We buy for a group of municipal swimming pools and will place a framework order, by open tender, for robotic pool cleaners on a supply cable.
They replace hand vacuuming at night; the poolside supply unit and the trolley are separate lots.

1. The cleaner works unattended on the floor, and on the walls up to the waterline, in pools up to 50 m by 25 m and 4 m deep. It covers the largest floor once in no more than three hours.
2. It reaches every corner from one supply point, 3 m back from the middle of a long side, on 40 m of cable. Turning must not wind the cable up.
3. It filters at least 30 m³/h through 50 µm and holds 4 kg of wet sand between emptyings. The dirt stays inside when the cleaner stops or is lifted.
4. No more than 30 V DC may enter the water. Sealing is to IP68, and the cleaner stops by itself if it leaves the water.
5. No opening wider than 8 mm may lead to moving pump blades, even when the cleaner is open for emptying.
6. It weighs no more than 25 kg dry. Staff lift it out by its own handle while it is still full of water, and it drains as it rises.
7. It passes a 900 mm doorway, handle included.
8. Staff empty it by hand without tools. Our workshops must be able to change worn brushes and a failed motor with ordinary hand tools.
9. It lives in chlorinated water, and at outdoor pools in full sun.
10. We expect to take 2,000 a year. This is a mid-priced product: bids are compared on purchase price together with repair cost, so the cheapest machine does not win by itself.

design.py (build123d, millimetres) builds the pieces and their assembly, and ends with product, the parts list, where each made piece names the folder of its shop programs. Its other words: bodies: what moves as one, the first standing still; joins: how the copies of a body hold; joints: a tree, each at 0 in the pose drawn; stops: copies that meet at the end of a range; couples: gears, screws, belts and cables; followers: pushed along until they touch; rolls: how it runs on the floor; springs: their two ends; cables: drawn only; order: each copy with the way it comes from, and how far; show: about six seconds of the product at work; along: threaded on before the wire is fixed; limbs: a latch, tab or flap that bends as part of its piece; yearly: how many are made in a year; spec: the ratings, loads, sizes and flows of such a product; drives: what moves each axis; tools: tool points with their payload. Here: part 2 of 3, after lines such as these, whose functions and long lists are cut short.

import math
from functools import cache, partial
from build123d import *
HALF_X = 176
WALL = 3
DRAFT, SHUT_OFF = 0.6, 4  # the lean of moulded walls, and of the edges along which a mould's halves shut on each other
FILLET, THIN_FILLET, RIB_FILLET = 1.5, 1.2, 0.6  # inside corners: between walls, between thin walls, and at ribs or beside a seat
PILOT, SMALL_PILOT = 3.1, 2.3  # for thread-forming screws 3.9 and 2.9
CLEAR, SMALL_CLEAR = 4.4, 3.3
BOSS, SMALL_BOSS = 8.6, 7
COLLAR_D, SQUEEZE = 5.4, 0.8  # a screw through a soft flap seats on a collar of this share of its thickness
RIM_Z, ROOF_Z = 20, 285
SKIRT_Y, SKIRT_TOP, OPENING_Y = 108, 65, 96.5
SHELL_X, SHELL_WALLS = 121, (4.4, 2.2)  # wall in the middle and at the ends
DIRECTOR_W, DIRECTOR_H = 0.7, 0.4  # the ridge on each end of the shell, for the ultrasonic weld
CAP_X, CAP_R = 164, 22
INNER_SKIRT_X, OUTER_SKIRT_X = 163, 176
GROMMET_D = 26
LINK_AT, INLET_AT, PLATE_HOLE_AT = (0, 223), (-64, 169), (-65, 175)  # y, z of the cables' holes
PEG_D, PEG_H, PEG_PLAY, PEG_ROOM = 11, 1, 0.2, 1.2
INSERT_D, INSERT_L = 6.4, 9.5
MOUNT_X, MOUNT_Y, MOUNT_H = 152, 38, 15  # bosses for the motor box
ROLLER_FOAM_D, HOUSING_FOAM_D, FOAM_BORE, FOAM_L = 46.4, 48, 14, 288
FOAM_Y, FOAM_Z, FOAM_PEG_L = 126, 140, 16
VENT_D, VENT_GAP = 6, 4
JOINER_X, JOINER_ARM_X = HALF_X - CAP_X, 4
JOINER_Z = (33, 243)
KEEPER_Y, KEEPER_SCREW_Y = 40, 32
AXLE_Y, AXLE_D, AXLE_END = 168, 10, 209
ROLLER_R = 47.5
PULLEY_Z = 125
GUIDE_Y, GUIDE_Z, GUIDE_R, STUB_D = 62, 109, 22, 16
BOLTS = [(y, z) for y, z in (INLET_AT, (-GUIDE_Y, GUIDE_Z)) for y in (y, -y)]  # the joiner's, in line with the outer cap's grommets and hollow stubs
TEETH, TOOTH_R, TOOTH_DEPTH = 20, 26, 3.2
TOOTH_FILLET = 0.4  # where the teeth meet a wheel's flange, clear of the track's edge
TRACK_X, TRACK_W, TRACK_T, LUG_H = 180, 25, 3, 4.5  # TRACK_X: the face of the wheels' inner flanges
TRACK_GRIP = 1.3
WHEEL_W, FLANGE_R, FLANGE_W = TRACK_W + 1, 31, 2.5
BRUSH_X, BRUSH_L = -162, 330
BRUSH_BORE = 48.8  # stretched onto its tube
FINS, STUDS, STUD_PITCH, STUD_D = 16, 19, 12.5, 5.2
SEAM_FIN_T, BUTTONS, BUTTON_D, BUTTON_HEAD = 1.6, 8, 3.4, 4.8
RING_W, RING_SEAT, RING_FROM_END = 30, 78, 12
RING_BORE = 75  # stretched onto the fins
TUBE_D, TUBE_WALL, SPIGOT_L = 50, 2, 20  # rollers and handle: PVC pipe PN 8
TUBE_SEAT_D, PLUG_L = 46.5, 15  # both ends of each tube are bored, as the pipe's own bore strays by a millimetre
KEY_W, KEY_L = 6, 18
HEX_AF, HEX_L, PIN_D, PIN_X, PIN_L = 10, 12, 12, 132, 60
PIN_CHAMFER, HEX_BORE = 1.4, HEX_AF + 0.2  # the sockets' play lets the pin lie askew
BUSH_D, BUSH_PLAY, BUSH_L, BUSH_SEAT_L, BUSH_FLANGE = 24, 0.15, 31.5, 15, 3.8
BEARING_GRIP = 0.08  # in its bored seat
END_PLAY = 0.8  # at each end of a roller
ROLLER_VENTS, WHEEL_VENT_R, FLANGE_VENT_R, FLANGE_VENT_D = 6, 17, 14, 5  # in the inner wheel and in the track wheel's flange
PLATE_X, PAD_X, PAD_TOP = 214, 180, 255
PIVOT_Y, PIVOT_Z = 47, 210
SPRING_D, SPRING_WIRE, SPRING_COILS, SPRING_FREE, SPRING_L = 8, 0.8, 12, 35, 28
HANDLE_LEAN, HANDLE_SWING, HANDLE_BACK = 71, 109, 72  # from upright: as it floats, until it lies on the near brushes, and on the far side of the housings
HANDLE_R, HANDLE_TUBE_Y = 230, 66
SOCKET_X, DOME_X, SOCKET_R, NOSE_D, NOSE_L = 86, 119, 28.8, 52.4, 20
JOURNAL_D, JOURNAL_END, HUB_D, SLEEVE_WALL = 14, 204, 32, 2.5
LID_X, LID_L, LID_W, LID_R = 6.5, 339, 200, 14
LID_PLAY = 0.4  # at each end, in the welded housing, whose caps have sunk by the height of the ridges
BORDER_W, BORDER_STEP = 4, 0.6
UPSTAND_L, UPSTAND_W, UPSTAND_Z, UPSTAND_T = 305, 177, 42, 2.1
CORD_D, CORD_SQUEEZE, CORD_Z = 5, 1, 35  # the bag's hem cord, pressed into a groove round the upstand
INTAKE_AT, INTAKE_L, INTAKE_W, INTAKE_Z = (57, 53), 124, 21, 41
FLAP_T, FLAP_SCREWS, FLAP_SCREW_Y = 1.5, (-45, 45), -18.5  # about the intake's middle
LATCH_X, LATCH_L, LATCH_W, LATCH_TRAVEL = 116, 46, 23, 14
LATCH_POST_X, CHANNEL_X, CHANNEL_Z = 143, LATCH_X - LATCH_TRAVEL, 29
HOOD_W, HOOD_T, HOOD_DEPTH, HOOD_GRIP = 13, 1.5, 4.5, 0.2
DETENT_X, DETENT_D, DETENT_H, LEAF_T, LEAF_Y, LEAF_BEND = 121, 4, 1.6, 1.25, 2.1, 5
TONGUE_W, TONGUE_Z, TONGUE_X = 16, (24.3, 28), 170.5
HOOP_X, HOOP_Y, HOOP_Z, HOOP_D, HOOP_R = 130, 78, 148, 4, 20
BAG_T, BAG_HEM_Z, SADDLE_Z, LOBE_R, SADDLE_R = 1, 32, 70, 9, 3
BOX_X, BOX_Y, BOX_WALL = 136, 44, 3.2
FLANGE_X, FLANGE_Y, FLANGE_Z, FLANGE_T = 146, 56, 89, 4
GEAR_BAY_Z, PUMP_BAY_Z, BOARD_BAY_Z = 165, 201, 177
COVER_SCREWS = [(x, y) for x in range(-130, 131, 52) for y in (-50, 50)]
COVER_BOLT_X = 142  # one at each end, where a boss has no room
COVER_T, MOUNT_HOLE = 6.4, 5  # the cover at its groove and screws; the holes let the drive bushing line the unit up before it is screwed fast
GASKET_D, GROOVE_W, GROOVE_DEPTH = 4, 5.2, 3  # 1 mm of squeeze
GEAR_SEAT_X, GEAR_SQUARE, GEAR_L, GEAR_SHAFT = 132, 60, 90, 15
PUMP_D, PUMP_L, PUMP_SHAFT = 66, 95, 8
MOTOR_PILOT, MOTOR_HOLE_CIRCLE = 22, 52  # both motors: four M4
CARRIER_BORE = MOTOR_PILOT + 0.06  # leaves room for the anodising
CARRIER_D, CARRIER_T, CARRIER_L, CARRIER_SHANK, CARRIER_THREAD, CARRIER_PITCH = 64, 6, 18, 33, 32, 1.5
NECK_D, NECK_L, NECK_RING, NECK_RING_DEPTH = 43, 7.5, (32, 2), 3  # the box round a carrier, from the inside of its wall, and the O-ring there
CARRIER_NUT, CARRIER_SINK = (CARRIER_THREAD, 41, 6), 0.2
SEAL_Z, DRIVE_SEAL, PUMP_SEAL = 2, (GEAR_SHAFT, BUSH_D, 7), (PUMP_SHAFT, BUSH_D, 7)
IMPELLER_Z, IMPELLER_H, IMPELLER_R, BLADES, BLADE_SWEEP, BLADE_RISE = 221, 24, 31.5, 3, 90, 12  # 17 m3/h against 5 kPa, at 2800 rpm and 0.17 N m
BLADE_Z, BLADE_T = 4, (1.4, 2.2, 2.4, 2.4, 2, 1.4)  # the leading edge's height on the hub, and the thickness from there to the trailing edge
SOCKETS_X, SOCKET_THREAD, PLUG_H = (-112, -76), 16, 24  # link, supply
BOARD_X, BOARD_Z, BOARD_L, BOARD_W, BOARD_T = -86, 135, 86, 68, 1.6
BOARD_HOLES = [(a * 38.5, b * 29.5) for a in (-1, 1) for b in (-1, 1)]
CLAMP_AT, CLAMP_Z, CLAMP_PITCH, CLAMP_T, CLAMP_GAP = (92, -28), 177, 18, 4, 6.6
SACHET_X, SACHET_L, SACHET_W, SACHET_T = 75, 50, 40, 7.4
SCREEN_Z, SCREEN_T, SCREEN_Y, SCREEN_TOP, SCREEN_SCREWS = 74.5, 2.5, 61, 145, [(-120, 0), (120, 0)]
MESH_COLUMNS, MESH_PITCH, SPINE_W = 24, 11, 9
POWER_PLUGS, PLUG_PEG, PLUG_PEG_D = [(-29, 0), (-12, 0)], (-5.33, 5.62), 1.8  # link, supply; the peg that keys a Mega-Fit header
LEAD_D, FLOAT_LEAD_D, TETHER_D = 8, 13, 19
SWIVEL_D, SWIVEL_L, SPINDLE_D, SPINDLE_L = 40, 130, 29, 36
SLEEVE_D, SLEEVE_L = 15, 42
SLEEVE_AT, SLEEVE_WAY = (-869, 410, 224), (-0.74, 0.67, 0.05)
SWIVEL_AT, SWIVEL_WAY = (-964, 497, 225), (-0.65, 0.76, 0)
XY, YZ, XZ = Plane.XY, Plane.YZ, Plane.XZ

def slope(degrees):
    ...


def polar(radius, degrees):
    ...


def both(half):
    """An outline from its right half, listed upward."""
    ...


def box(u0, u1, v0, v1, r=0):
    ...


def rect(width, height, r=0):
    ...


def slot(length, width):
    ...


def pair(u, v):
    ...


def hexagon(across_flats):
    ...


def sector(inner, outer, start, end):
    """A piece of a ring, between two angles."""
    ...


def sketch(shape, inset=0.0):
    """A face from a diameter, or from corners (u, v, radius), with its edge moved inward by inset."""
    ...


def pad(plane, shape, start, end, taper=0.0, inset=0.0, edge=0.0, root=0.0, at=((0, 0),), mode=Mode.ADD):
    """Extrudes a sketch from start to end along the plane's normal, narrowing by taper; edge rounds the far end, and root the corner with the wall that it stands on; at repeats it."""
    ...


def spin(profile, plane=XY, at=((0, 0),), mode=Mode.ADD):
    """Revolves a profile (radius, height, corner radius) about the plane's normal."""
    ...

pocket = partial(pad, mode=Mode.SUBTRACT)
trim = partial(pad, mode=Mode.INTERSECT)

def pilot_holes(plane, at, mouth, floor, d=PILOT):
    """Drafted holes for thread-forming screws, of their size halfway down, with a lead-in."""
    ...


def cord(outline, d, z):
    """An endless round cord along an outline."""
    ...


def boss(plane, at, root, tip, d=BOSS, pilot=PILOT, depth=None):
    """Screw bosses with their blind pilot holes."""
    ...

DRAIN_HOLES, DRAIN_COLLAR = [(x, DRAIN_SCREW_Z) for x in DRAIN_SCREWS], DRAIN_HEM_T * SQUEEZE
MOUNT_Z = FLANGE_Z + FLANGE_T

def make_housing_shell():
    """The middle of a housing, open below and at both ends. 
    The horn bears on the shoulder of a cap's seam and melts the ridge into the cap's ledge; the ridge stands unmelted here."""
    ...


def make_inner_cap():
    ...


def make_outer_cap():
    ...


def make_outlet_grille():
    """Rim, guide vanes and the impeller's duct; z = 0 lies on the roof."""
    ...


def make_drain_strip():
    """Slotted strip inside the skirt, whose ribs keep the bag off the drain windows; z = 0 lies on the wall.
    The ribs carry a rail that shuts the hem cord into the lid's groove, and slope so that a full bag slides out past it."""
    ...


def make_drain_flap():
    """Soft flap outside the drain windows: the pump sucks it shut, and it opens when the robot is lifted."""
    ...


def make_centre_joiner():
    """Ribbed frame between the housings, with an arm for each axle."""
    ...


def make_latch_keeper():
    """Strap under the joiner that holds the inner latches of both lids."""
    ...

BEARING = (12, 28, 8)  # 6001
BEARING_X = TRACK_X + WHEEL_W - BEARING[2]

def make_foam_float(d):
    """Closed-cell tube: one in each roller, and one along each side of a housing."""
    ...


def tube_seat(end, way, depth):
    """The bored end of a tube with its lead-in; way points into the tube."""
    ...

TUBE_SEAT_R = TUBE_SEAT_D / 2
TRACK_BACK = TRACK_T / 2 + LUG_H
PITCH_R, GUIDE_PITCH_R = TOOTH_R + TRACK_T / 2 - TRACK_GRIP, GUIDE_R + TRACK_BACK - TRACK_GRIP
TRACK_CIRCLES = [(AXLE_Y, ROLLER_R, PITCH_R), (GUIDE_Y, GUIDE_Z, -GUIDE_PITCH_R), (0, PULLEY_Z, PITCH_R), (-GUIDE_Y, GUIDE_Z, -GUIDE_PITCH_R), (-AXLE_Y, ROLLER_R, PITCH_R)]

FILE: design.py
def toothed():
    """The outline of a wheel for the track, with a gap on +x."""
    step, root = 360 / TEETH, TOOTH_R - TOOTH_DEPTH
    return [polar(r, k * step + a) for k in range(TEETH) for r, a in ((root, -4.4), (root, 4.4), (TOOTH_R, 5.6), (TOOTH_R, step - 5.6))]


@cache
def track_runs():
    """For each circle: the outward normal's angle where the track arrives, where it leaves, and the straight that follows."""
    leaves, straights = [], []
    for a, b in zip(TRACK_CIRCLES, TRACK_CIRCLES[1:] + TRACK_CIRCLES[:1]):
        apart = math.hypot(b[0] - a[0], b[1] - a[1])
        leaves.append(math.atan2(b[1] - a[1], b[0] - a[0]) - math.acos((a[2] - b[2]) / apart))
        straights.append(math.sqrt(apart ** 2 - (a[2] - b[2]) ** 2))
    runs = []
    for k, circle in enumerate(TRACK_CIRCLES):
        side = math.copysign(1, circle[2])
        runs.append((leaves[k - 1], leaves[k - 1] + side * (side * (leaves[k] - leaves[k - 1]) % math.tau), straights[k]))
    return runs


TRACK_L = sum(circle[2] * (leave - arrive) + straight for circle, (arrive, leave, straight) in zip(TRACK_CIRCLES, track_runs()))
TRACK_STRETCH = TRACK_GRIP * sum(abs(leave - arrive) for arrive, leave, _ in track_runs())
LUGS = round((TRACK_L + TRACK_STRETCH) / (2 * math.tau * (PITCH_R + TRACK_GRIP) / TEETH))  # two teeth to a lug; stretched, they have the wheels' pitch
TRACK_PITCH = TRACK_L / (2 * LUGS)


def on_circle(circle, angle, out=0.0):
    return circle[0] + (circle[2] + out) * math.cos(angle), circle[1] + (circle[2] + out) * math.sin(angle)


def on_track(along, out):
    """The point that lies so far along the track, and so far outside its pitch line."""
    along %= TRACK_L
    for circle, (arrive, leave, straight) in zip(TRACK_CIRCLES, track_runs()):
        wrap = circle[2] * (leave - arrive)
        if along <= wrap:
            return on_circle(circle, arrive + along / circle[2], out)
        if along <= wrap + straight:
            y, z = on_circle(circle, leave, out)
            return y - (along - wrap) * math.sin(leave), z + (along - wrap) * math.cos(leave)
        along -= wrap + straight


def track_loop(out):
    edges = []
    for circle, following, (arrive, leave, _) in zip(TRACK_CIRCLES, TRACK_CIRCLES[1:] + TRACK_CIRCLES[:1], track_runs()):
        edges.append(Edge.make_three_point_arc(*(on_circle(circle, a, out) for a in (arrive, (arrive + leave) / 2, leave))))
        edges.append(Edge.make_line(on_circle(circle, leave, out), on_circle(following, leave, out)))
    return Face(Wire(edges))


def tooth_phase(index):
    """The angle at which a tooth of the track stands in the middle of its wrap round a circle."""
    before = sum(c[2] * (r[1] - r[0]) + r[2] for c, r in zip(TRACK_CIRCLES[:index], track_runs()))
    arrive, leave, _ = track_runs()[index]
    along = round((before + PITCH_R * (leave - arrive) / 2) / TRACK_PITCH) * TRACK_PITCH
    return math.degrees(arrive + (along - before) / PITCH_R)


# Corners of a tooth and of a lug: along the pitch line, and outside it
TRACK_TOOTH = both([(1.45, 0.4 - TOOTH_DEPTH - TRACK_T / 2), (2.2, 0.5 - TRACK_T / 2)])
TRACK_LUG = both([(2.2, TRACK_T / 2 - 0.5), (1.2, TRACK_BACK)])


@cache
def make_track():
    """Endless belt with teeth inside and lugs outside."""
    half = TRACK_T / 2
    with BuildPart() as track:
        with BuildSketch():
            add(track_loop(half))
            add(track_loop(-half), mode=Mode.SUBTRACT)
            add([sketch([on_track(k * TRACK_PITCH + s, out) for s, out in TRACK_TOOTH]) for k in range(2 * LUGS)])
            add([sketch([on_track(2 * k * TRACK_PITCH + s, out) for s, out in TRACK_LUG]) for k in range(LUGS)])
        extrude(amount=TRACK_W)
    return track.part


def spigot(way):
    """The end of a wheel that slips into the roller tube, with its key; z = 0 lies on the tube's end."""
    r = TUBE_SEAT_R
    spin([(r - 0.1, 0), (r - 0.28, way * (SPIGOT_L - 1)), (r - 0.9, way * SPIGOT_L), (r - 2.2, way * SPIGOT_L), (r - 2.45, 0)])
    pad(XY, box(r - 1, r + 1.4, -KEY_W / 2 + 0.1, KEY_W / 2 - 0.1), 0, way * (KEY_L - 3.2), DRAFT)


def axle_bore(start, middle, end):
    """A plain bearing on the axle, narrowest near its middle, with a lead-in at both ends."""
    r = AXLE_D / 2 + 0.12
    flare = lambda z: r + abs(z - middle) * slope(DRAFT)
    spin([(0, start), (flare(start) + 0.5, start), (flare(start), start + 0.5), (r, middle), (flare(end), end - 0.5), (flare(end) + 0.5, end), (0, end)], mode=Mode.SUBTRACT)


WHEEL_NECK = TRACK_X - BRUSH_X - BRUSH_L
WHEEL_BORE_R = 20.2
WHEEL_VENTS, FLANGE_VENTS = ([polar(r, k * 360 / ROLLER_VENTS) for k in range(ROLLER_VENTS)] for r in (WHEEL_VENT_R, FLANGE_VENT_R))


@cache
def make_track_wheel():
    """The outer end of a roller; z = 0 lies on the tube's end."""
    end, hub_end = WHEEL_NECK + WHEEL_W, AXLE_END - 8 - END_PLAY - BRUSH_X - BRUSH_L
    with BuildPart() as wheel:
        spin([(0, 0), (TUBE_SEAT_R + 1.5, 0), (TUBE_SEAT_R + 1.7, WHEEL_NECK - WALL, FILLET), (FLANGE_R, WHEEL_NECK - WALL), (FLANGE_R, WHEEL_NECK - 0.8), (TOOTH_R + 1, WHEEL_NECK), (0, WHEEL_NECK)])
        pad(XY, toothed(), WHEEL_NECK, end, DRAFT, root=TOOTH_FILLET)
        pocket(XY, 2 * WHEEL_BORE_R, end, WALL, DRAFT, edge=FILLET)
        pocket(XY, 2 * WHEEL_BORE_R, end, end - RIB_FILLET - 0.1, 45, inset=-RIB_FILLET)
        spigot(-1)
        for within, radius in ((TUBE_SEAT_R - 2, THIN_FILLET), (TUBE_SEAT_R, RIB_FILLET)):  # the spigot's root, inside and under the tube's lead-in
            fillet([e for e in wheel.edges().filter_by(GeomType.CIRCLE).filter_by_position(Axis.Z, 0, 0) if within - 1 < e.radius < within], radius)
        pad(XY, 16.4, WALL, hub_end, DRAFT, root=FILLET)
        pad(XY, 16.4, 0, -6, DRAFT, root=FILLET)
        axle_bore(-6, 14, hub_end)
    return wheel.part


@cache
def make_wheel_flange():
    """Slips into the track wheel once the track is on; the side plate keeps it there."""
    r = WHEEL_BORE_R
    with BuildPart() as flange:
        spin([(9, 0), (r - 2.4, 0, THIN_FILLET), (r - 2.3, -7), (r - 0.7, -7), (r - 0.18, -6.2), (r - 0.1, 0, RIB_FILLET), (TOOTH_R + 1, 0), (FLANGE_R - 1, 0.8), (FLANGE_R - 1, FLANGE_W), (9, FLANGE_W)])
        pocket(XY, FLANGE_VENT_D, 0, FLANGE_W, DRAFT, at=FLANGE_VENTS)
    return flange.part


INNER_WHEEL_W = HALF_X + BRUSH_X - JOINER_ARM_X - END_PLAY


@cache
def make_inner_wheel():
    """The inner end of a roller; z = 0 lies on the tube's end."""
    with BuildPart() as wheel:
        pad(XY, toothed(), -INNER_WHEEL_W + 3, 0, DRAFT)
        pad(XY, TUBE_SEAT_D + 0.4, -INNER_WHEEL_W + 3, 0, DRAFT)  # the spigot stands on this, and its key on the block beside it
        pad(XY, box(TUBE_SEAT_R - 1, TUBE_SEAT_R + 1.8, -KEY_W / 2, KEY_W / 2), -INNER_WHEEL_W + 3, 0, DRAFT)
        pad(XY, 2 * (FLANGE_R - 2), -INNER_WHEEL_W + 0.5, -INNER_WHEEL_W + 3)
        spigot(1)
        pocket(XY, 2 * (TUBE_SEAT_R - 2.45), 0, -INNER_WHEEL_W + 3, DRAFT)
        pad(XY, 16.4, -INNER_WHEEL_W + 0.5, 16, DRAFT)
        pad(XY, 16.4, -INNER_WHEEL_W + 0.5, -INNER_WHEEL_W)
        axle_bore(-INNER_WHEEL_W, 3, 16)
        pocket(XY, VENT_D, -INNER_WHEEL_W + 3, -INNER_WHEEL_W, DRAFT, at=WHEEL_VENTS)
    return wheel.part


@cache
def make_roller_tube():
    """Bored and notched at both ends for the wheels' spigots and keys."""
    with BuildPart() as tube:
        with BuildSketch():
            Circle(TUBE_D / 2)
            Circle(TUBE_D / 2 - TUBE_WALL, mode=Mode.SUBTRACT)
        extrude(amount=BRUSH_L)
        for end, way in ((0, 1), (BRUSH_L, -1)):
            tube_seat(end, way, SPIGOT_L + 1)
        with BuildSketch(YZ):
            with Locations((0, 0), (0, BRUSH_L)):
                SlotOverall(2 * KEY_L, KEY_W, rotation=90)
        extrude(amount=TUBE_D, mode=Mode.SUBTRACT)
    return tube.part


BRUSH_BASE_R, FIN_T = TUBE_D / 2 + 2.5, 2
STUD_ROW = [(0, BRUSH_L / 2 + (k - (STUDS - 1) / 2) * STUD_PITCH) for k in range(STUDS)]
BUTTON_R = BRUSH_BASE_R + 3
BUTTON_ZS = [BRUSH_L / 2 + (k - (BUTTONS - 1) / 2) * 3 * STUD_PITCH for k in range(BUTTONS)]


@cache
def brush_fin(start=-FIN_T / 2, end=FIN_T / 2):
    """Lowered under the foam rings."""
    seat, a, b = RING_SEAT / 2, RING_FROM_END, RING_FROM_END + RING_W
    half = [(BRUSH_BASE_R - 1, 0), (ROLLER_R - 8, 0), (ROLLER_R - 4, a - 0.2), (seat, a - 0.2), (seat, b + 0.2), (ROLLER_R, b + 0.2)]
    with BuildPart() as fin:
        pad(XZ, half + [(r, BRUSH_L - z) for r, z in reversed(half)], start, end)
    return fin.part


@cache
def make_brush():
    """Half of a roller's brush: long fins with a row of studs between each two. The fin at one edge has buttons and the other holes,
    so two halves close round the tube."""
    step = 360 / FINS
    with BuildPart() as studs:
        pad(YZ, STUD_D, BRUSH_BASE_R - 1, ROLLER_R - 1.5, 1, at=STUD_ROW)
    with BuildPart() as brush:
        pad(XY, sector(BRUSH_BORE / 2, BRUSH_BASE_R, -90, 90), 0, BRUSH_L)
        with PolarLocations(0, FINS // 2 - 1, step - 90, 180 - step):
            add(brush_fin())
        with PolarLocations(0, FINS // 2, step / 2 - 90, 180):
            add(studs.part)
        add([Rot(0, 0, 90) * brush_fin(0, SEAM_FIN_T), Rot(0, 0, -90) * brush_fin(-SEAM_FIN_T, 0)])
        buttons, holes = ([(y, z) for z in BUTTON_ZS] for y in (BUTTON_R, -BUTTON_R))
        pad(YZ, BUTTON_D, 0, -SEAM_FIN_T, at=buttons)
        pad(YZ, BUTTON_HEAD, -SEAM_FIN_T, -SEAM_FIN_T - 2, 25, at=buttons)
        pocket(YZ, BUTTON_D + 0.1, 0, SEAM_FIN_T, at=holes)
    return brush.part


@cache
def make_foam_ring():
    with BuildPart() as ring:
        with BuildSketch():
            Circle(ROLLER_R)
            Circle(RING_BORE / 2, mode=Mode.SUBTRACT)
        extrude(amount=RING_W)
    return ring.part


AXLE_L, AXLE_THREAD_L, AXLE_DRILL_L = 2 * (HALF_X + AXLE_END), 14, 18


@cache
def make_axle():
    """Tapped M5 at both ends."""
    half, r = AXLE_L / 2, AXLE_D / 2
    end = [(0, half - AXLE_DRILL_L - 1.25), (2.1, half - AXLE_DRILL_L), (2.1, half - AXLE_THREAD_L), (2.5, half - AXLE_THREAD_L), (2.5, half), (r - 0.5, half), (r, half - 0.5)]
    with BuildPart() as axle:
        spin(end + [(radius, -z) for radius, z in reversed(end)])
    return axle.part


PULLEY_WEB = PIN_X + PIN_L + 0.5 - TRACK_X


def hexagon_lead_in():
    pocket(XY, PIN_D + 0.6, PULLEY_WEB - HEX_L, PULLEY_WEB - HEX_L + 1.5, 45)


@cache
def make_drive_pulley():
    """A hexagon bore for the drive pin, and the bearing's seat beyond it; z = 0 is the flange's face."""
    web, seat, r = PULLEY_WEB, BEARING_X - TRACK_X, (BEARING[1] - BEARING_GRIP) / 2
    with BuildPart() as pulley:
        spin([(0, -WALL), (FLANGE_R, -WALL), (FLANGE_R, -0.8), (TOOTH_R + 1, 0), (0, 0)])
        pad(XY, toothed(), 0, WHEEL_W, DRAFT, root=TOOTH_FILLET)
        pocket(XY, 2 * WHEEL_BORE_R, -WALL, web, DRAFT, edge=FILLET)
        pocket(XY, 2 * WHEEL_BORE_R, WHEEL_W, web + WALL, DRAFT, edge=THIN_FILLET)
        pad(XY, HEX_AF + 7.6, web, web - HEX_L, DRAFT, root=FILLET)
        pocket(XY, hexagon(HEX_BORE), web - HEX_L, web + WALL)
        hexagon_lead_in()
        spin([(10, web + 1), (18.5, web + 1), (18.5, web + WALL), (17, web + WALL, THIN_FILLET), (16.85, WHEEL_W), (r + 0.5, WHEEL_W), (r, WHEEL_W - 0.5), (r, seat), (12.6, seat),
              (12.5, web + WALL, THIN_FILLET), (10, web + WALL)])
    return pulley.part


@cache
def make_drive_pin():
    """A journal with a hexagon at each end."""
    r = PIN_D / 2 - 0.03
    with BuildPart() as pin:
        spin([(0, 0), (r - PIN_CHAMFER, 0), (r, PIN_CHAMFER), (r, PIN_L - PIN_CHAMFER), (r - PIN_CHAMFER, PIN_L), (0, PIN_L)])
        for start in (0, PIN_L - HEX_L):
            with BuildSketch(XY.offset(start)):
                Circle(PIN_D)
                RegularPolygon(HEX_AF / 2, 6, major_radius=False, mode=Mode.SUBTRACT)
            extrude(amount=HEX_L, mode=Mode.SUBTRACT)
    return pin.part


@cache
def make_drive_bushing():
    """Captive under the pulley. Its end enters the seal carrier, and so lines the gearmotor up with the pin; z = 0 lies on the housing's wall."""
    r, bore = (BUSH_D - BUSH_PLAY) / 2, PIN_D / 2 + 0.08
    with BuildPart() as bushing:
        spin([(bore, -BUSH_L), (r - 1, -BUSH_L), (r, -BUSH_L + 1), (r, 0), (BUSH_D / 2 + 3, 0), (BUSH_D / 2 + 3, BUSH_FLANGE), (bore + 0.6, BUSH_FLANGE), (bore, BUSH_FLANGE - 0.6)])
    return bushing.part


@cache
def make_guide_wheel():
    """Its bore follows the draft of its stub."""
    r, rise = STUB_D / 2 + 0.12, WHEEL_W * slope(DRAFT)
    with BuildPart() as wheel:
        spin([(r + 0.5, 0), (r + 2.6, 0), (r + 2.8, 11.5, 1), (GUIDE_R - 2.9, 11.5, 1), (GUIDE_R - 2.7, 0), (GUIDE_R - 0.15, 0, 0.8), (GUIDE_R, WHEEL_W / 2),
              (GUIDE_R - 0.15, WHEEL_W, 0.8), (GUIDE_R - 2.7, WHEEL_W), (GUIDE_R - 2.9, 14.5, 1), (r + 2.6, 14.5, 1), (r + 2.4, WHEEL_W), (r - rise, WHEEL_W), (r, 0.5)])
    return wheel.part

# ---------------------------------------------------------------- motor unit

BOX_MOUNTS = [(a * MOUNT_X, b * MOUNT_Y) for a in (-1, 1) for b in (-1, 1)]
BOARD_SCREWS = [(BOARD_X + x, y) for x, y in BOARD_HOLES]
CLAMP_SCREWS = [(CLAMP_AT[0], CLAMP_AT[1] + side * CLAMP_PITCH / 2) for side in (-1, 1)]
GASKET_LINE = rect(2 * BOX_X, 2 * BOX_Y, 9)
PUMP_SEAT_Z = PUMP_BAY_Z - BOX_WALL
GEAR_FACE_X, PUMP_FACE_Z = GEAR_SEAT_X - CARRIER_T, PUMP_SEAT_Z - CARRIER_T
MOTOR_HOLES = [polar(MOTOR_HOLE_CIRCLE / 2, 45 + 90 * k) for k in range(4)]
NECKS = [(YZ, (0, PULLEY_Z), GEAR_SEAT_X), (XY, (0, 0), PUMP_SEAT_Z)]


@cache
def box_body(inset):
    """The solid form of the motor box, inset below its skin: three bays under a stepped top."""
    steps = [(-BOX_X - 5, FLANGE_Z - 5), (BOX_X + 5, FLANGE_Z - 5), (BOX_X + 5, GEAR_BAY_Z), (BOX_Y + 1, GEAR_BAY_Z, 2), (BOX_Y, PUMP_BAY_Z, 5),
             (-BOX_Y, PUMP_BAY_Z, 5), (-BOX_Y - 1, BOARD_BAY_Z, 2), (-BOX_X - 5, BOARD_BAY_Z)]
    with BuildPart() as body:
        pad(XY, GASKET_LINE, FLANGE_Z, PUMP_BAY_Z, DRAFT, inset)
        trim(XZ, steps, -FLANGE_Y, FLANGE_Y, inset=inset)
        top = [e for f in body.faces() if f.normal_at().Z > 0.02 for e in f.edges()]
        fillet([e for e in top if sum(e.is_same(other) for other in top) == 1], BOX_WALL + FILLET - inset)
    return body.part


@cache
def make_motor_box():
    shank, ring, ledge = CARRIER_SHANK / 2 + 0.1, NECK_RING[0] / 2 + NECK_RING[1], NECK_L - NECK_RING_DEPTH
    with BuildPart() as case:
        add(box_body(0))
        pad(XY, rect(2 * FLANGE_X, 2 * FLANGE_Y, 8), FLANGE_Z, MOUNT_Z, 1)
        fillet(case.edges(Select.NEW).filter_by_position(Axis.Z, MOUNT_Z, MOUNT_Z), FILLET)
        pad(XY, rect(24, 12, 5), FLANGE_Z, MOUNT_Z, 1, at=[(x - math.copysign(6, x), y) for x, y in BOX_MOUNTS])
        for side in (-1, 1):  # ribs from the cover's bosses up the walls
            pad(XY, box(-1.3, 1.3, side * (BOX_Y - 2.5), side * (BOX_Y + 3.5)), MOUNT_Z, GEAR_BAY_Z - 12, DRAFT, at=[(x, 0) for x, y in COVER_SCREWS if y > 0 and abs(x) < 100])
        pad(XY, BOSS, MOUNT_Z, MOUNT_Z + 12, 1, at=COVER_SCREWS)
        add(box_body(BOX_WALL), mode=Mode.SUBTRACT)
        pilot_holes(XY, COVER_SCREWS, FLANGE_Z, MOUNT_Z + 10)
        pocket(XY, CLEAR, FLANGE_Z, MOUNT_Z, at=pair(COVER_BOLT_X, 0))
        pocket(XY, MOUNT_HOLE, FLANGE_Z, MOUNT_Z, at=BOX_MOUNTS)
        # two ribs that take the gearmotor's torque on its square flange, and the seats and necks of the seal carriers
        pad(XY, rect(18, 2.6), GEAR_BAY_Z - 1, PULLEY_Z + GEAR_SQUARE / 2 + 0.1, 1, at=[(GEAR_SEAT_X - 8, side * 23) for side in (-1, 1)])
        pad(YZ, box(-4, 4, MOUNT_Z + 2, GEAR_BAY_Z - 2), GEAR_SEAT_X, GEAR_SEAT_X + 2, at=pair(NECK_D / 2 - 4, 0))
        for plane, at, seat in NECKS:
            pad(plane, NECK_D, seat + 2, seat + NECK_L, 1, at=[at])
            spin([(0, 0), (shank, 0), (shank, ledge), (ring, ledge), (ring, NECK_L - 0.5), (ring + 0.3, NECK_L), (0, NECK_L)], plane.offset(seat), [at], Mode.SUBTRACT)
        # posts for the board, cored from outside; sockets; the cord grip's two ribs and bosses
        boss(XY, BOARD_SCREWS, BOARD_BAY_Z - 1, BOARD_Z, SMALL_BOSS, SMALL_PILOT, 10)
        pocket(XY, 3.6, BOARD_BAY_Z + 2, BOARD_Z + 13, DRAFT, at=BOARD_SCREWS)
        pocket(XY, SOCKET_THREAD + 0.2, BOARD_BAY_Z, BOARD_BAY_Z - BOX_WALL, at=[(x, 0) for x in SOCKETS_X])
        pad(XY, rect(1.6, CLAMP_PITCH - 4), GEAR_BAY_Z, CLAMP_Z - CLAMP_GAP, 1, at=[(CLAMP_AT[0] + x, CLAMP_AT[1]) for x in (-2, 2)])
        boss(XY, CLAMP_SCREWS, GEAR_BAY_Z - 2, CLAMP_Z, depth=12.6)
    return case.part


CARRIER_RELIEF = (CARRIER_THREAD - 2.2, NECK_L - 0.3, NECK_L + 2.2)  # diameter, from, to


@cache
def make_seal_carrier():
    """Carries a motor and its shaft seal, so that no screw passes the box's wall, and leads the motor's heat out into the water: 26 W at about 12 K.
    z = 0 lies on the inside of the wall."""
    flange, shank, nose, pilot, seat = (d / 2 for d in (CARRIER_D, CARRIER_SHANK, CARRIER_THREAD, CARRIER_BORE, BUSH_D))
    relief, start, end = CARRIER_RELIEF[0] / 2, *CARRIER_RELIEF[1:]
    with BuildPart() as carrier:
        spin([(pilot, 0.5 - CARRIER_T), (pilot + 0.5, -CARRIER_T), (flange - 0.5, -CARRIER_T), (flange, 0.5 - CARRIER_T), (flange, -0.5), (flange - 0.5, 0),
              (shank, 0), (shank, start - 0.7), (shank - 0.4, start), (relief, start), (relief, end), (nose, end), (nose, CARRIER_L - 1.1), (relief, CARRIER_L),
              (seat + 0.6, CARRIER_L), (seat, CARRIER_L - 1), (seat, SEAL_Z), (pilot, SEAL_Z)])
        with Locations(*MOTOR_HOLES):
            CounterSinkHole(4.5 / 2, 9 / 2 + CARRIER_SINK, CARRIER_T, 90)
    return carrier.part


@cache
def make_motor_cover():
    """Ribbed cover with the gasket's groove in a stiff bead, a lip that enters the box, and a tray that keeps the sachet under the gearmotor; z = 0 lies on the box."""
    screen_z = SCREEN_Z + SCREEN_T - FLANGE_Z
    with BuildPart() as cover:
        pad(XY, rect(2 * FLANGE_X, 2 * FLANGE_Y, 8), 0, -FLANGE_T, 1)
        pad(XY, GASKET_LINE, -FLANGE_T, -COVER_T, 10, inset=-GROOVE_W / 2 - 2.6)
        pocket(XY, GASKET_LINE, -COVER_T, -FLANGE_T, 10, inset=GROOVE_W / 2 + 2.2)
        pad(XY, BOSS, -FLANGE_T, -COVER_T, 2, at=COVER_SCREWS)
        pad(XY, BOSS - 1, -FLANGE_T, -COVER_T, 2, at=pair(COVER_BOLT_X, 0))
        pocket(XY, GASKET_LINE, 0, -GROOVE_DEPTH, inset=-GROOVE_W / 2)
        pad(XY, GASKET_LINE, -GROOVE_DEPTH, 0, inset=GROOVE_W / 2)
        pad(XY, GASKET_LINE, 0, 2.5, 6, inset=BOX_WALL + 0.2)
        pocket(XY, GASKET_LINE, 2.5, 0, 3, inset=BOX_WALL + 2.4)
        pad(XY, rect(SACHET_L + 3.8, SACHET_W + 3.8, 7), 0, 4, 1, at=[(SACHET_X, 0)])
        pocket(XY, rect(SACHET_L + 0.2, SACHET_W + 0.2, 5), 4, 0, 1, at=[(SACHET_X, 0)])
        pad(XY, rect(2.4, 2 * BOX_Y), -FLANGE_T, -FLANGE_T - 5, 1, at=[(x, 0) for x, y in COVER_SCREWS if y > 0])
        pad(XY, rect(2 * BOX_X - 8, 2.4), -FLANGE_T, -FLANGE_T - 5, 1, at=[(0, -24), (0, 24)])
        boss(XY, SCREEN_SCREWS, -FLANGE_T, screen_z, SMALL_BOSS, SMALL_PILOT, 8)
        pocket(XY, CLEAR, 0, -COVER_T, DRAFT, at=COVER_SCREWS + pair(COVER_BOLT_X, 0))
    return cover.part


@cache
def make_box_gasket():
    """50 Shore A; z = 0 lies on the groove's floor."""
    with BuildPart() as gasket:
        cord(GASKET_LINE, GASKET_D, GASKET_D / 2)
    return gasket.part


@cache
def make_lattice_screen():
    """Keeps the bag off the motor box; z = 0 is its underside."""
    columns = [(k - (MESH_COLUMNS - 1) / 2) * MESH_PITCH for k in range(MESH_COLUMNS)]
    height, y = SCREEN_TOP - SCREEN_Z, SCREEN_Y
    with BuildPart() as screen:
        pad(YZ, both([(y, 0, 3), (y, height), (y - SCREEN_T + 0.8, height), (y - SCREEN_T, SCREEN_T, 0.5)]), -FLANGE_X, FLANGE_X)
        pocket(XY, rect(MESH_PITCH - 4, 10), 0, SCREEN_T, at=[(x, side * (SPINE_W / 2 + 5 + k * 13.5)) for x in columns for side in (-1, 1) for k in range(4)])
        pocket(XZ, rect(MESH_PITCH - 4, 16), -y, y, at=[(x, 16 + k * 20) for x in columns for k in range(3)])
        pocket(XY, SMALL_CLEAR, 0, SCREEN_T, at=SCREEN_SCREWS)
    return screen.part


def blade(thicknesses, lift=0.0, inner=6.0, outer=IMPELLER_R):
    """A left-handed blade, which lifts the water when it turns anticlockwise; lofted through radial sections."""
    tops = [BLADE_Z + lift + BLADE_RISE * k / 5 for k in range(6)]
    sections = [XZ.rotated((0, 0, -BLADE_SWEEP * k / 5)) * sketch(box(inner, outer, tops[k] - thicknesses[k], tops[k])) for k in range(6)]
    return Solid.make_loft([s.outer_wire() for s in sections])


SHAFT_FLAT = PUMP_SHAFT / 2 - 1


@cache
def make_impeller():
    """Three blades on a hub, whose draft turns round under each blade; a bore with a flat."""
    hub, bore_top = 7.3, IMPELLER_H - WALL
    with BuildPart() as root:
        add(blade([BLADE_RISE + 6] * 6, -1, 6.5, hub + 1))
        trim(XY, 2 * hub + 0.2, 0, IMPELLER_H, -DRAFT)
    with BuildPart() as bore:
        pad(XY, PUMP_SHAFT + 0.1, bore_top, 0, -DRAFT)
        pocket(XY, box(SHAFT_FLAT + 0.05, 10, -10, 10), bore_top, 0, DRAFT)
    with BuildPart() as impeller:
        pad(XY, 2 * hub, 0, IMPELLER_H, DRAFT, edge=0.8)
        with PolarLocations(0, BLADES):
            add([blade(BLADE_T), root.part])
        add(bore.part, mode=Mode.SUBTRACT)
        pocket(XY, 4.3, bore_top, IMPELLER_H)
    return impeller.part


@cache
def make_control_board():
    with BuildPart() as board:
        with BuildSketch():
            RectangleRounded(BOARD_L, BOARD_W, 3)
            with Locations(*BOARD_HOLES):
                Circle(1.6, mode=Mode.SUBTRACT)
            with Locations(*POWER_PLUGS), Locations(PLUG_PEG):
                Circle(PLUG_PEG_D / 2, mode=Mode.SUBTRACT)
        extrude(amount=BOARD_T)
    return board.part


# ---------------------------------------------------------------- bottom lids

INTAKES = [INTAKE_AT, (-INTAKE_AT[0], -INTAKE_AT[1])]
HOOP_SOCKETS = [(a * (HOOP_X + 0.2), b * HOOP_Y) for a in (-1, 1) for b in (-1, 1)]
UPSTAND = rect(UPSTAND_L, UPSTAND_W, 0.5)
HEM_GAP = CORD_D - CORD_SQUEEZE
CORD_LINE, HEM_GROOVE = (rect(UPSTAND_L + 2 * (BAG_T + out), UPSTAND_W + 2 * (BAG_T + out), out + 1) for out in (HEM_GAP / 2, HEM_GAP))
HOOD, HOOD_X = rect(HOOD_W + LATCH_TRAVEL, HOOD_W, 2), LATCH_POST_X - LATCH_TRAVEL / 2
CHANNEL_END, CHANNEL_Y, LID_WALL = LID_L / 2 - 4, LATCH_W / 2 + 0.4, 2.5
HOOP_FOOT_Z, FLAP_COLLAR = RIM_Z + 2, FLAP_T * SQUEEZE


@cache
def make_bottom_lid():
    under, flap_screws = RIM_Z - WALL, [(s * (INTAKE_AT[0] + x), s * (INTAKE_AT[1] + FLAP_SCREW_Y)) for s in (-1, 1) for x in FLAP_SCREWS]
    with BuildPart() as lid:
        pad(XY, rect(LID_L, LID_W, LID_R), RIM_Z, under + BORDER_STEP, 2, edge=1.2)
        pad(XY, rect(LID_L, LID_W, LID_R), under + BORDER_STEP, under, 20, BORDER_W)
        # the groove for the bag's hem, all round the upstand, with a lead-in
        pad(XY, HEM_GROOVE, RIM_Z, UPSTAND_Z, DRAFT, inset=-UPSTAND_T - 0.3, root=RIB_FILLET)
        pocket(XY, HEM_GROOVE, UPSTAND_Z, RIM_Z, DRAFT, inset=(CORD_Z - UPSTAND_Z) * slope(DRAFT), edge=THIN_FILLET)
        pocket(XY, HEM_GROOVE, UPSTAND_Z, UPSTAND_Z - 1.5, 30, inset=-0.8)
        pad(XY, UPSTAND, RIM_Z, UPSTAND_Z, DRAFT, inset=(RIM_Z - BAG_HEM_Z) * slope(DRAFT), root=THIN_FILLET)
        pocket(XY, rect(UPSTAND_L - 2 * UPSTAND_T, UPSTAND_W - 2 * UPSTAND_T, 2), UPSTAND_Z, RIM_Z, DRAFT, edge=THIN_FILLET)
        for side in (-1, 1):  # ribs in the groove stop the hem, and those outside it centre the lid in the opening
            x, y, wide = side * UPSTAND_L / 2, side * UPSTAND_W / 2, side * (BAG_T + HEM_GAP + 1)
            pad(XY, box(-0.9, 0.9, y - side, y + wide), RIM_Z, BAG_HEM_Z, DRAFT, at=[(70 * k, 0) for k in range(-2, 3)])
            pad(XY, box(x - side, x + wide, -0.9, 0.9), RIM_Z, BAG_HEM_Z, DRAFT, at=[(0, -60), (0, 60)])
            pad(XY, box(-1, 1, y + wide, side * (OPENING_Y - 0.2)), RIM_Z, RIM_Z + 8, 1, at=pair(100, 0))
            pad(XY, box(x + wide, side * (LID_L / 2 - WALL - DIRECTOR_H - LID_PLAY), -1, 1), RIM_Z, RIM_Z + 8, 2, at=[(0, -60), (0, 60)])
        # intake chimneys, and the bosses of their flaps
        pad(XY, rect(INTAKE_L + 2 * LID_WALL, INTAKE_W + 2 * LID_WALL, 2.5), RIM_Z, INTAKE_Z, DRAFT, root=THIN_FILLET, at=INTAKES)
        pocket(XY, rect(INTAKE_L, INTAKE_W, 1), under, INTAKE_Z, DRAFT, at=INTAKES)
        pad(XY, SMALL_BOSS + 0.8, RIM_Z, INTAKE_Z, DRAFT, root=RIB_FILLET, at=flap_screws)
        boss(XY, flap_screws, INTAKE_Z, INTAKE_Z + FLAP_COLLAR, COLLAR_D, SMALL_PILOT, 21)
        # sockets for the hoops, a little further apart than their legs
        pad(XY, BOSS + 0.8, RIM_Z, UPSTAND_Z - 2, DRAFT, root=RIB_FILLET, at=HOOP_SOCKETS)
        pocket(XY, HOOP_D + 0.2, HOOP_FOOT_Z, UPSTAND_Z - 2, -DRAFT, at=HOOP_SOCKETS)
        # a channel for each latch, with a slot for its post, a well round the slot that a hood shuts against the sand, and a peg for its detent
        for side in (-1, 1):
            pad(XY, box(side * (CHANNEL_X - WALL), side * CHANNEL_END, -CHANNEL_Y - WALL, CHANNEL_Y + WALL), RIM_Z, CHANNEL_Z + LID_WALL, SHUT_OFF, root=THIN_FILLET)
            pocket(XY, box(side * (CHANNEL_X - 0.08), side * (LID_L / 2 + 2), -CHANNEL_Y, CHANNEL_Y), under, CHANNEL_Z, DRAFT, edge=THIN_FILLET)
        pocket(XY, slot(LATCH_TRAVEL + 8.1, 8.5), CHANNEL_Z, CHANNEL_Z + LID_WALL, at=pair(HOOD_X, 0))
        pad(XY, HOOD, CHANNEL_Z + LID_WALL, UPSTAND_Z, DRAFT, inset=-UPSTAND_T, at=pair(HOOD_X, 0))
        pocket(XY, HOOD, UPSTAND_Z, CHANNEL_Z + LID_WALL, DRAFT, at=pair(HOOD_X, 0))
        pad(XY, DETENT_D, CHANNEL_Z, CHANNEL_Z - DETENT_H, at=pair(DETENT_X, 0))
    return lid.part


LATCH_FLOOR, LATCH_TOP = RIM_Z - 0.5, CHANNEL_Z + LID_WALL + 0.3
LEAF_X, LEAF_ROOT = DETENT_X - LATCH_X + LATCH_TRAVEL / 2, LATCH_FLOOR - 1


@cache
def make_lid_latch():
    """Ribbed finger pad, tongue, the post that holds it in the lid, and two leaves that click past the lid's peg, open and shut; x = 0 is the pad's inner end."""
    under, top, tip, (low, high) = RIM_Z - WALL, CHANNEL_Z - 0.3, TONGUE_X - LATCH_X, TONGUE_Z
    with BuildPart() as latch:
        pad(XY, box(0, LATCH_L, -LATCH_W / 2, LATCH_W / 2, 1.5), under, top, 1, edge=RIB_FILLET)
        pocket(XY, box(2.2, LATCH_L - 3, -LATCH_W / 2 + 2, LATCH_W / 2 - 2), top, LATCH_FLOOR, 1, edge=THIN_FILLET)
        pocket(XY, rect(LATCH_TRAVEL + 2, 10, 1), LATCH_FLOOR, LEAF_ROOT, 10, at=[(LEAF_X, 0)])
        pad(XY, rect(LATCH_TRAVEL - 2.2, LEAF_T, 0.45), LEAF_ROOT, top, DRAFT, at=[(LEAF_X, -LEAF_Y), (LEAF_X, LEAF_Y)])
        pad(XZ, [(LATCH_L - 1, under), (LATCH_L + 0.1, under), (LATCH_L + 0.3, low), (tip - 1.5, low), (tip, low + 0.6), (tip - 0.1, high - 1), (tip - 1.5, high), (LATCH_L - 1, high)],
            -TONGUE_W / 2, TONGUE_W / 2)
        boss(XY, [(LATCH_POST_X - LATCH_X, 0)], LATCH_FLOOR, LATCH_TOP, 7.9, PILOT, 12.6)
        pad(XY, rect(1.6, 16), under, under - 0.9, 15, at=[(5 + 3.6 * k, 0) for k in range(7)])
    return latch.part


@cache
def make_latch_hood():
    """Soft plug over a latch's screw and slot; z = 0 lies on the well's rim."""
    with BuildPart() as hood:
        pad(XY, HOOD, 0, HOOD_T, 2, inset=-HOOD_T, edge=0.8)
        pad(XY, HOOD, 0, 1 - HOOD_DEPTH, DRAFT, inset=-HOOD_GRIP)
        pad(XY, HOOD, 1 - HOOD_DEPTH, -HOOD_DEPTH, 25, inset=-HOOD_GRIP + (HOOD_DEPTH - 1) * slope(DRAFT))
        pocket(XY, HOOD, -HOOD_DEPTH, 0, 2, inset=HOOD_T - HOOD_GRIP)
    return hood.part


FLAP_OUTLINE = box(-INTAKE_L / 2 - 4, INTAKE_L / 2 + 4, FLAP_SCREW_Y - 6, INTAKE_W / 2 + 4, 3)
FLAP_BAR_OUTLINE, FLAP_BAR_T = box(-INTAKE_L / 2 - 4, INTAKE_L / 2 + 4, FLAP_SCREW_Y - 5, -INTAKE_W / 2 - 0.5, 2), 1.5
FLAP_HOLES = [(x, FLAP_SCREW_Y) for x in FLAP_SCREWS]


@cache
def make_intake_flap():
    with BuildPart() as flap:
        pad(XY, FLAP_OUTLINE, 0, FLAP_T)
        pocket(XY, COLLAR_D + 0.2, 0, FLAP_T, at=FLAP_HOLES)
    return flap.part


@cache
def make_flap_bar():
    """Clamps one edge of an intake flap."""
    with BuildPart() as bar:
        pad(XY, FLAP_BAR_OUTLINE, 0, FLAP_BAR_T)
        pocket(XY, SMALL_CLEAR, 0, FLAP_BAR_T, at=FLAP_HOLES)
    return bar.part


HOOP_H = HOOP_Z - HOOP_FOOT_Z


@cache
def make_bag_hoop():
    """Holds one lobe of the bag up beside the motor box."""
    with BuildPart() as hoop:
        with BuildLine(XZ):
            FilletPolyline((-HOOP_X, 0), (-HOOP_X, HOOP_H), (HOOP_X, HOOP_H), (HOOP_X, 0), radius=HOOP_R)
        with BuildSketch():
            with Locations((-HOOP_X, 0)):
                Circle(HOOP_D / 2)
        sweep()
    return hoop.part


# The bag's outside, seen from its end: two lobes, with a saddle under the motor box
LOBE_Y, LOBE_TOP = (2 * HOOP_Y - UPSTAND_W / 2 - BAG_T, UPSTAND_W / 2 + BAG_T), HOOP_Z + HOOP_D / 2 + BAG_T
BAG_END = both([(LOBE_Y[1], BAG_HEM_Z), *((y, LOBE_TOP, LOBE_R + BAG_T) for y in LOBE_Y[::-1]), (LOBE_Y[0], SADDLE_Z + BAG_T, SADDLE_R)])


@cache
def make_filter_bag():
    """One panel of 50 um polyester, draped over both hoops and sewn to the two ends."""
    with BuildPart() as bag:
        pad(YZ, BAG_END, -UPSTAND_L / 2, UPSTAND_L / 2)
        pocket(YZ, BAG_END, -UPSTAND_L / 2, UPSTAND_L / 2, inset=BAG_T)
        pocket(XY, rect(UPSTAND_L, UPSTAND_W), BAG_HEM_Z, BAG_HEM_Z + BAG_T)
    return bag.part


@cache
def make_bag_end():
    with BuildPart() as panel:
        pad(XY, BAG_END, 0, BAG_T)
    return panel.part


@cache
def make_catch_spring():
    with BuildPart() as spring:
        spin(box(SPRING_D / 2 - SPRING_WIRE, SPRING_D / 2, 0, SPRING_L))
    return spring.part


# ---------------------------------------------------------------- bought parts

@cache
def make_screw(d, length, head_d, head_h, point):
    """A pan head with a cross recess; point is the length of the tip."""
    r, tip = d / 2, min(point, d / 2 - 0.4)
    with BuildPart() as screw:
        spin([(0, -length), (r - tip, -length), (r, point - length), (r, 0), (head_d / 2, 0), (head_d / 2, head_h / 2), (head_d / 3, head_h), (0, head_h)])
        for width, height in ((d, d / 5), (d / 5, d)):
            pocket(XY, rect(width, height), head_h, head_h / 3)
    return screw.part


def make_tapping(d, length):
    return make_screw(d, length, round(1.9 * d, 1), round(0.83 * d, 1), 0.8 * d)


@cache
def make_cap_screw(d, length, head_d):
    with BuildPart() as screw:
        spin([(0, -length), (d / 2 - 0.5, -length), (d / 2, 0.5 - length), (d / 2, 0), (head_d / 2, 0), (head_d / 2, d - 0.4), (head_d / 2 - 0.4, d), (0, d)])
        pocket(XY, hexagon(d - 1), d, d / 2)
    return screw.part


@cache
def make_countersunk_screw(d, length):
    head = 1.12 * d
    with BuildPart() as screw:
        spin([(0, -length), (d / 2 - 0.4, -length), (d / 2, 0.4 - length), (d / 2, d / 2 - head), (head, 0), (0, 0)])
        pocket(XY, hexagon(d - 1.5), 0, -0.45 * d)
    return screw.part


@cache
def make_ring(bore, outside, width):
    """A washer, a threaded insert, or one ring of a ball bearing."""
    with BuildPart() as ring:
        spin(box(bore / 2, outside / 2, 0, width))
    return ring.part


@cache
def make_nut(d, across_flats, height, collar=0):
    with BuildPart() as nut:
        pad(XY, hexagon(across_flats), 0, height)
        if collar:
            pad(XY, across_flats - 0.5, height, height + collar)
        pocket(XY, d, 0, height + collar)
    return nut.part


@cache
def make_lip_seal(shaft, outside, width):
    """Twin lips, drawn a little inside their shaft, and a rubber case 0.3 over its seat (DIN 3760)."""
    r, big = shaft / 2, outside / 2 + 0.15
    with BuildPart() as seal:
        spin([(r + 1, 0), (big, 0), (big, width), (big - 1.2, width), (big - 1.2, 1.5), (r + 2, 1.5), (r + 2, width - 1), (r + 0.8, width - 1), (r - 0.15, width - 2),
              (r + 0.8, width / 2), (r + 0.8, 2), (r - 0.15, 1)])
    return seal.part


@cache
def make_o_ring(bore, cord):
    with BuildPart() as ring:
        Torus((bore + cord) / 2, cord / 2)
    return ring.part


@cache
def make_gearmotor():
    """Square flange, planetary gearhead and brushless motor; z = 0 is the flange's face."""
    with BuildPart() as case:
        pad(XY, rect(GEAR_SQUARE, GEAR_SQUARE, 5), -8, 0)
        spin([(0, -GEAR_L), (27, -GEAR_L, 2), (27, -GEAR_L + 8), (29, -GEAR_L + 8), (29, -38), (27.5, -38), (27.5, -8), (0, -8)])
        pad(XY, MOTOR_PILOT - 0.04, 0, 3)
        pocket(XY, GEAR_SHAFT + 0.06, -20, 3)
        pocket(XY, 4, -8, 0, at=MOTOR_HOLES)
    return case.part


@cache
def make_gearmotor_shaft():
    """The output shaft, with a hexagon socket for the drive pin."""
    end = PIN_X + HEX_L - 0.8 - GEAR_FACE_X
    with BuildPart() as shaft:
        spin([(0, -19.9), (GEAR_SHAFT / 2, -19.9), (GEAR_SHAFT / 2, end - 1), (GEAR_SHAFT / 2 - 0.6, end), (0, end)])
        pocket(XY, hexagon(HEX_BORE), end, end - HEX_L)
        pocket(XY, PIN_D + 0.2, end, end - 1.2, 45)
    return shaft.part


@cache
def make_pump_stator():
    """The pump motor's case with two 608 bearings; z = 0 is its face."""
    foot, r = -PUMP_L, PUMP_D / 2
    with BuildPart() as case:
        spin([(0, foot - 4), (13, foot - 4), (13, foot), (r, foot, 2), (r, 0, 1), (0, 0)])
        pad(XY, MOTOR_PILOT - 0.04, 0, 3)
        pocket(XY, PUMP_SHAFT + 0.06, foot + 6, 3)
        pocket(XY, 4, -8, 0, at=MOTOR_HOLES)
    return case.part


PUMP_SHAFT_END = IMPELLER_Z + IMPELLER_H - WALL - PUMP_FACE_Z


@cache
def make_pump_rotor():
    """The pump's shaft, with a flat and a tapped end for the impeller."""
    with BuildPart() as shaft:
        pad(XY, PUMP_SHAFT, 6.1 - PUMP_L, PUMP_SHAFT_END)
        pocket(XY, box(SHAFT_FLAT, 10, -5, 5), IMPELLER_Z - PUMP_FACE_Z - 1, PUMP_SHAFT_END)
        pocket(XY, 4, PUMP_SHAFT_END - 10, PUMP_SHAFT_END)
    return shaft.part


@cache
def make_socket():
    """Panel socket M16 x 1.5, with a groove for its O-ring; z = 0 lies on the box."""
    r = SOCKET_THREAD / 2
    with BuildPart() as socket:
        spin([(0, -11), (r, -11), (r, 0), (9, 0), (9, 1.15), (11, 1.15), (11, 0), (12.5, 0), (12.5, 3), (9, 3), (9, 13), (6.5, 13), (6.5, 6), (0, 6)])
        pad(XY, 1.6, 6, 11, at=[polar(3.2, a) for a in (0, 120, 240)])
    return socket.part


@cache
def make_plug(lead):
    """Screw plug for a lead of that diameter, or a sealing cap for none; z = 0 lies on the box."""
    with BuildPart() as plug:
        spin([(9, 3), (12, 3), (12, 17, 1.5), *([(7, 17), (6, PLUG_H), (lead / 2, PLUG_H), (lead / 2, 17), (0, 17)] if lead else [(0, 17)]), (0, 13), (9, 13)])
    return plug.part


@cache
def make_grommet(bore):
    """For a hole of 26 in a wall of 3; z = 0 is the middle of the wall."""
    r, half = GROMMET_D / 2 + 0.04, WALL / 2
    with BuildPart() as grommet:
        spin([(bore / 2, -half - 2), (r + 1.2, -half - 2, 1), (r + 1.2, -half), (r, -half), (r, half), (r + 1.2, half), (r + 1.2, half + 2, 1), (bore / 2, half + 2)])
    return grommet.part


@cache
def make_cable_clamp():
    """The bar of a cord grip, which squeezes the lead onto two ribs of the motor box."""
    with BuildPart() as clamp:
        pad(XY, slot(CLAMP_PITCH + 10, 10), 0, CLAMP_T)
        pocket(XY, CLEAR, 0, CLAMP_T, at=pair(CLAMP_PITCH / 2, 0))
    return clamp.part


@cache
def make_hem_cord():
    """Sewn to the bag's mouth. In the lid's groove it presses the cloth onto the upstand all round."""
    with BuildPart() as hem:
        cord(CORD_LINE, CORD_D, CORD_Z)
    return hem.part


@cache
def make_sachet():
    with BuildPart() as sachet:
        pad(XY, rect(SACHET_L, SACHET_W, 5), 0, SACHET_T, edge=3)
    return sachet.part


@cache
def make_splice_sleeve():
    """Joins the blue floating lead to the swivel's black one."""
    with BuildPart() as sleeve:
        spin([(FLOAT_LEAD_D / 2, 0), (SLEEVE_D / 2, 0), (SLEEVE_D / 2, SLEEVE_L - 4, 2), (LEAD_D / 2 + 1, SLEEVE_L), (LEAD_D / 2, SLEEVE_L), (LEAD_D / 2, 12), (FLOAT_LEAD_D / 2, 12)])
    return sleeve.part


@cache
def make_swivel_body():
    r = SWIVEL_D / 2
    with BuildPart() as body:
        spin([(0, 6), (LEAD_D / 2, 6), (LEAD_D / 2, -3), (7, -3), (7, 0), (r - 3, 0), (r - 3, 3), (r + 0.5, 3, 1.5), (r + 0.5, 16), (r, 16), (r, SWIVEL_L, 5),
              (SPINDLE_D / 2 - 2, SWIVEL_L), (SPINDLE_D / 2 - 2, SWIVEL_L - 40), (SPINDLE_D / 2, SWIVEL_L - 40), (SPINDLE_D / 2, SWIVEL_L - 46), (0, SWIVEL_L - 46)])
        with BuildPart(mode=Mode.PRIVATE) as rib:
            pad(XY, box(r, r + 1.5, -1.2, 1.2), 4, 16)
        with PolarLocations(0, 8):
            add(rib.part)
    return body.part


@cache
def make_swivel_spindle():
    """The turning end of the swivel, where the 40 m cable to the supply begins; z = 0 lies on the body's end."""
    r = SPINDLE_D / 2
    with BuildPart() as spindle:
        spin([(0, -45.9), (r - 0.1, -45.9), (r - 0.1, -40.1), (r - 2.1, -40.1), (r - 2.1, 0.3), (r, 0.3), (r, SPINDLE_L, 2), (TETHER_D / 2, SPINDLE_L), (TETHER_D / 2, SPINDLE_L - 8), (0, SPINDLE_L - 8)])
    return spindle.part


# ---------------------------------------------------------------- places

UP, DOWN, OUT, IN = (0, 0, 1), (0, 0, -1), (1, 0, 0), (-1, 0, 0)
HALVES = RIGHT, LEFT = [Pos(HALF_X, 0, 0), Pos(-HALF_X, 0, 0) * Rot(0, 0, 180)]
TURNED = [Rot(0, 0, 0), Rot(0, 0, 180)]


def facing(point, way):
    return Plane(point, z_dir=way).location


def on_axis(x, y, z, phase=0):
    """The place of a piece whose own z axis points outward, turned about it by phase."""
    return Plane((x, y, z), x_dir=(0, *polar(1, phase)), z_dir=OUT).location


def twice(*places):
    """The same places in the right half and in the left."""
    return [half * place for half in HALVES for place in places]


def rollers(x):
    return twice(on_axis(x, AXLE_Y, ROLLER_R, tooth_phase(0)), on_axis(x, -AXLE_Y, ROLLER_R, tooth_phase(4)))


def drive(x):
    return twice(on_axis(x, 0, PULLEY_Z, tooth_phase(2)))


def spot(place, *point):
    return [round(v, 2) for v in (place * Pos(*point)).position]


PIVOT = Pos(0, PIVOT_Y, PIVOT_Z)
HANDLE = PIVOT * Rot(-HANDLE_LEAN, 0, 0)
ARMS = [HANDLE * half for half in HALVES]
SLIDERS = [PIVOT * half * on_axis(PAD_X, 0, 0) for half in HALVES]
YOKES = [arm * Plane((SOCKET_X, 0, HANDLE_R), x_dir=(0, 1, 0), z_dir=IN).location for arm in ARMS]
DRAINS = twice(*(turn * Plane((0, SKIRT_Y - SHELL_WALLS[0], 0), x_dir=OUT, z_dir=(0, -1, 0)).location for turn in TURNED))
DRAIN_FLAPS = twice(*(turn * Plane((0, SKIRT_Y, 0), x_dir=IN, z_dir=(0, 1, 0)).location for turn in TURNED))
BRUSHES = [roller * turn for roller in rollers(BRUSH_X) for turn in TURNED]
LIDS = twice(Pos(LID_X, 0, 0))
LID_ENDS = [lid * turn for lid in LIDS for turn in TURNED]
FLAPS = [end * Pos(*INTAKE_AT, INTAKE_Z) for end in LID_ENDS]
BOARDS = twice(Pos(BOARD_X, 0, BOARD_Z) * Rot(180, 0, 0))
SOCKETS = twice(*(Pos(x, 0, BOARD_BAY_Z) for x in SOCKETS_X))
SLEEVE, SWIVEL = facing(SLEEVE_AT, SLEEVE_WAY), facing(SWIVEL_AT, SWIVEL_WAY)
CARRIERS = twice(on_axis(GEAR_SEAT_X, 0, PULLEY_Z), Pos(0, 0, PUMP_SEAT_Z))

CAP_HOLES = twice(*(on_axis(CAP_X - WALL / 2, *at) for at in BOLTS[:2]))  # the third takes the supply lead
JOINER_BOLTS = twice(*(on_axis(-HALF_X, *at) for at in BOLTS))
BOLT_X, SLIDER_END = JOINER_X + WALL + PEG_H, JOURNAL_END - PAD_X + WALL + 0.6
BRUSH_END, CATCH_SPRING_X = BRUSH_X + BRUSH_L, PAD_X - WALL - SPRING_D / 2 - 0.7

if __name__ == "__main__":
    assembly = Compound(children=[
        make_centre_joiner().moved(Pos()),  # Centre joiner-1
        make_latch_keeper().moved(Pos()),  # Latch keeper-1
        *[facing((0, y, JOINER_Z[0] - 0.5 - WALL), DOWN) * make_tapping(3.9, 13) for y in (-KEEPER_SCREW_Y, KEEPER_SCREW_Y)],  # Keeper screw
        *[place * Pos(0, 0, JOINER_X + PEG_H - INSERT_L) * make_ring(5, INSERT_D + 0.08, INSERT_L) for place in JOINER_BOLTS],  # Joiner insert
        *[place * Pos(0, 0, BOLT_X) * make_ring(5.3, 15, 1.2) for place in JOINER_BOLTS],  # Joiner washer
        *[place * Pos(0, 0, BOLT_X + 1.2) * make_cap_screw(5, 12, 8.5) for place in JOINER_BOLTS],  # Joiner bolt
        *[half * make_housing_shell() for half in HALVES],  # Housing shell
        *[half * make_inner_cap() for half in HALVES],  # Inner cap
        *[half * make_outer_cap() for half in HALVES],  # Outer cap
        *[place * make_outlet_grille() for place in twice(Pos(0, 0, ROOF_Z))],  # Outlet grille
        *[place * make_drain_strip() for place in DRAINS],  # Drain strip
        *[place * make_drain_flap() for place in DRAIN_FLAPS],  # Drain flap
        *[place * Pos(*at, DRAIN_COLLAR) * make_ring(3.2, 9, 0.8) for place in DRAIN_FLAPS for at in DRAIN_HOLES],  # Drain washer
        *[place * Pos(*at, DRAIN_COLLAR + 0.8) * make_tapping(2.9, 13) for place in DRAIN_FLAPS for at in DRAIN_HOLES],  # Drain screw
        *[place * make_foam_float(HOUSING_FOAM_D) for place in twice(*(on_axis(0, y, z) for y, z in pair(FOAM_Y, FOAM_Z)))],  # Housing float
        *[place * make_grommet(LEAD_D) for place in twice(on_axis(-CAP_X + WALL / 2, *LINK_AT))],  # Grommet
        *[CAP_HOLES[k] * make_grommet(0) for k in (0, 1, 3)],  # Blind grommet
        CAP_HOLES[2] * make_grommet(FLOAT_LEAD_D),  # Lead grommet-1
        *[place * make_drive_bushing() for place in drive(OUTER_SKIRT_X)],  # Drive bushing
        *[half * make_motor_box() for half in HALVES],  # Motor box
        *[place * make_motor_cover() for place in twice(Pos(0, 0, FLANGE_Z))],  # Motor cover
        *[place * make_box_gasket() for place in twice(Pos(0, 0, FLANGE_Z - GROOVE_DEPTH))],  # Box gasket
        *[place * make_tapping(3.9, 19) for place in twice(*(facing((x, y, FLANGE_Z - COVER_T), DOWN) for x, y in COVER_SCREWS))],  # Cover screw
        *[place * make_cap_screw(4, 16, 7) for place in twice(*(facing((x, y, FLANGE_Z - COVER_T), DOWN) for x, y in pair(COVER_BOLT_X, 0)))],  # Cover bolt
        *[place * make_nut(4, 7, 3.2, 1.8) for place in twice(*(Pos(x, y, MOUNT_Z) for x, y in pair(COVER_BOLT_X, 0)))],  # Cover nut
        *[place * make_tapping(3.9, 16) for place in twice(*(facing((x, y, FLANGE_Z), DOWN) for x, y in BOX_MOUNTS))],  # Mounting screw
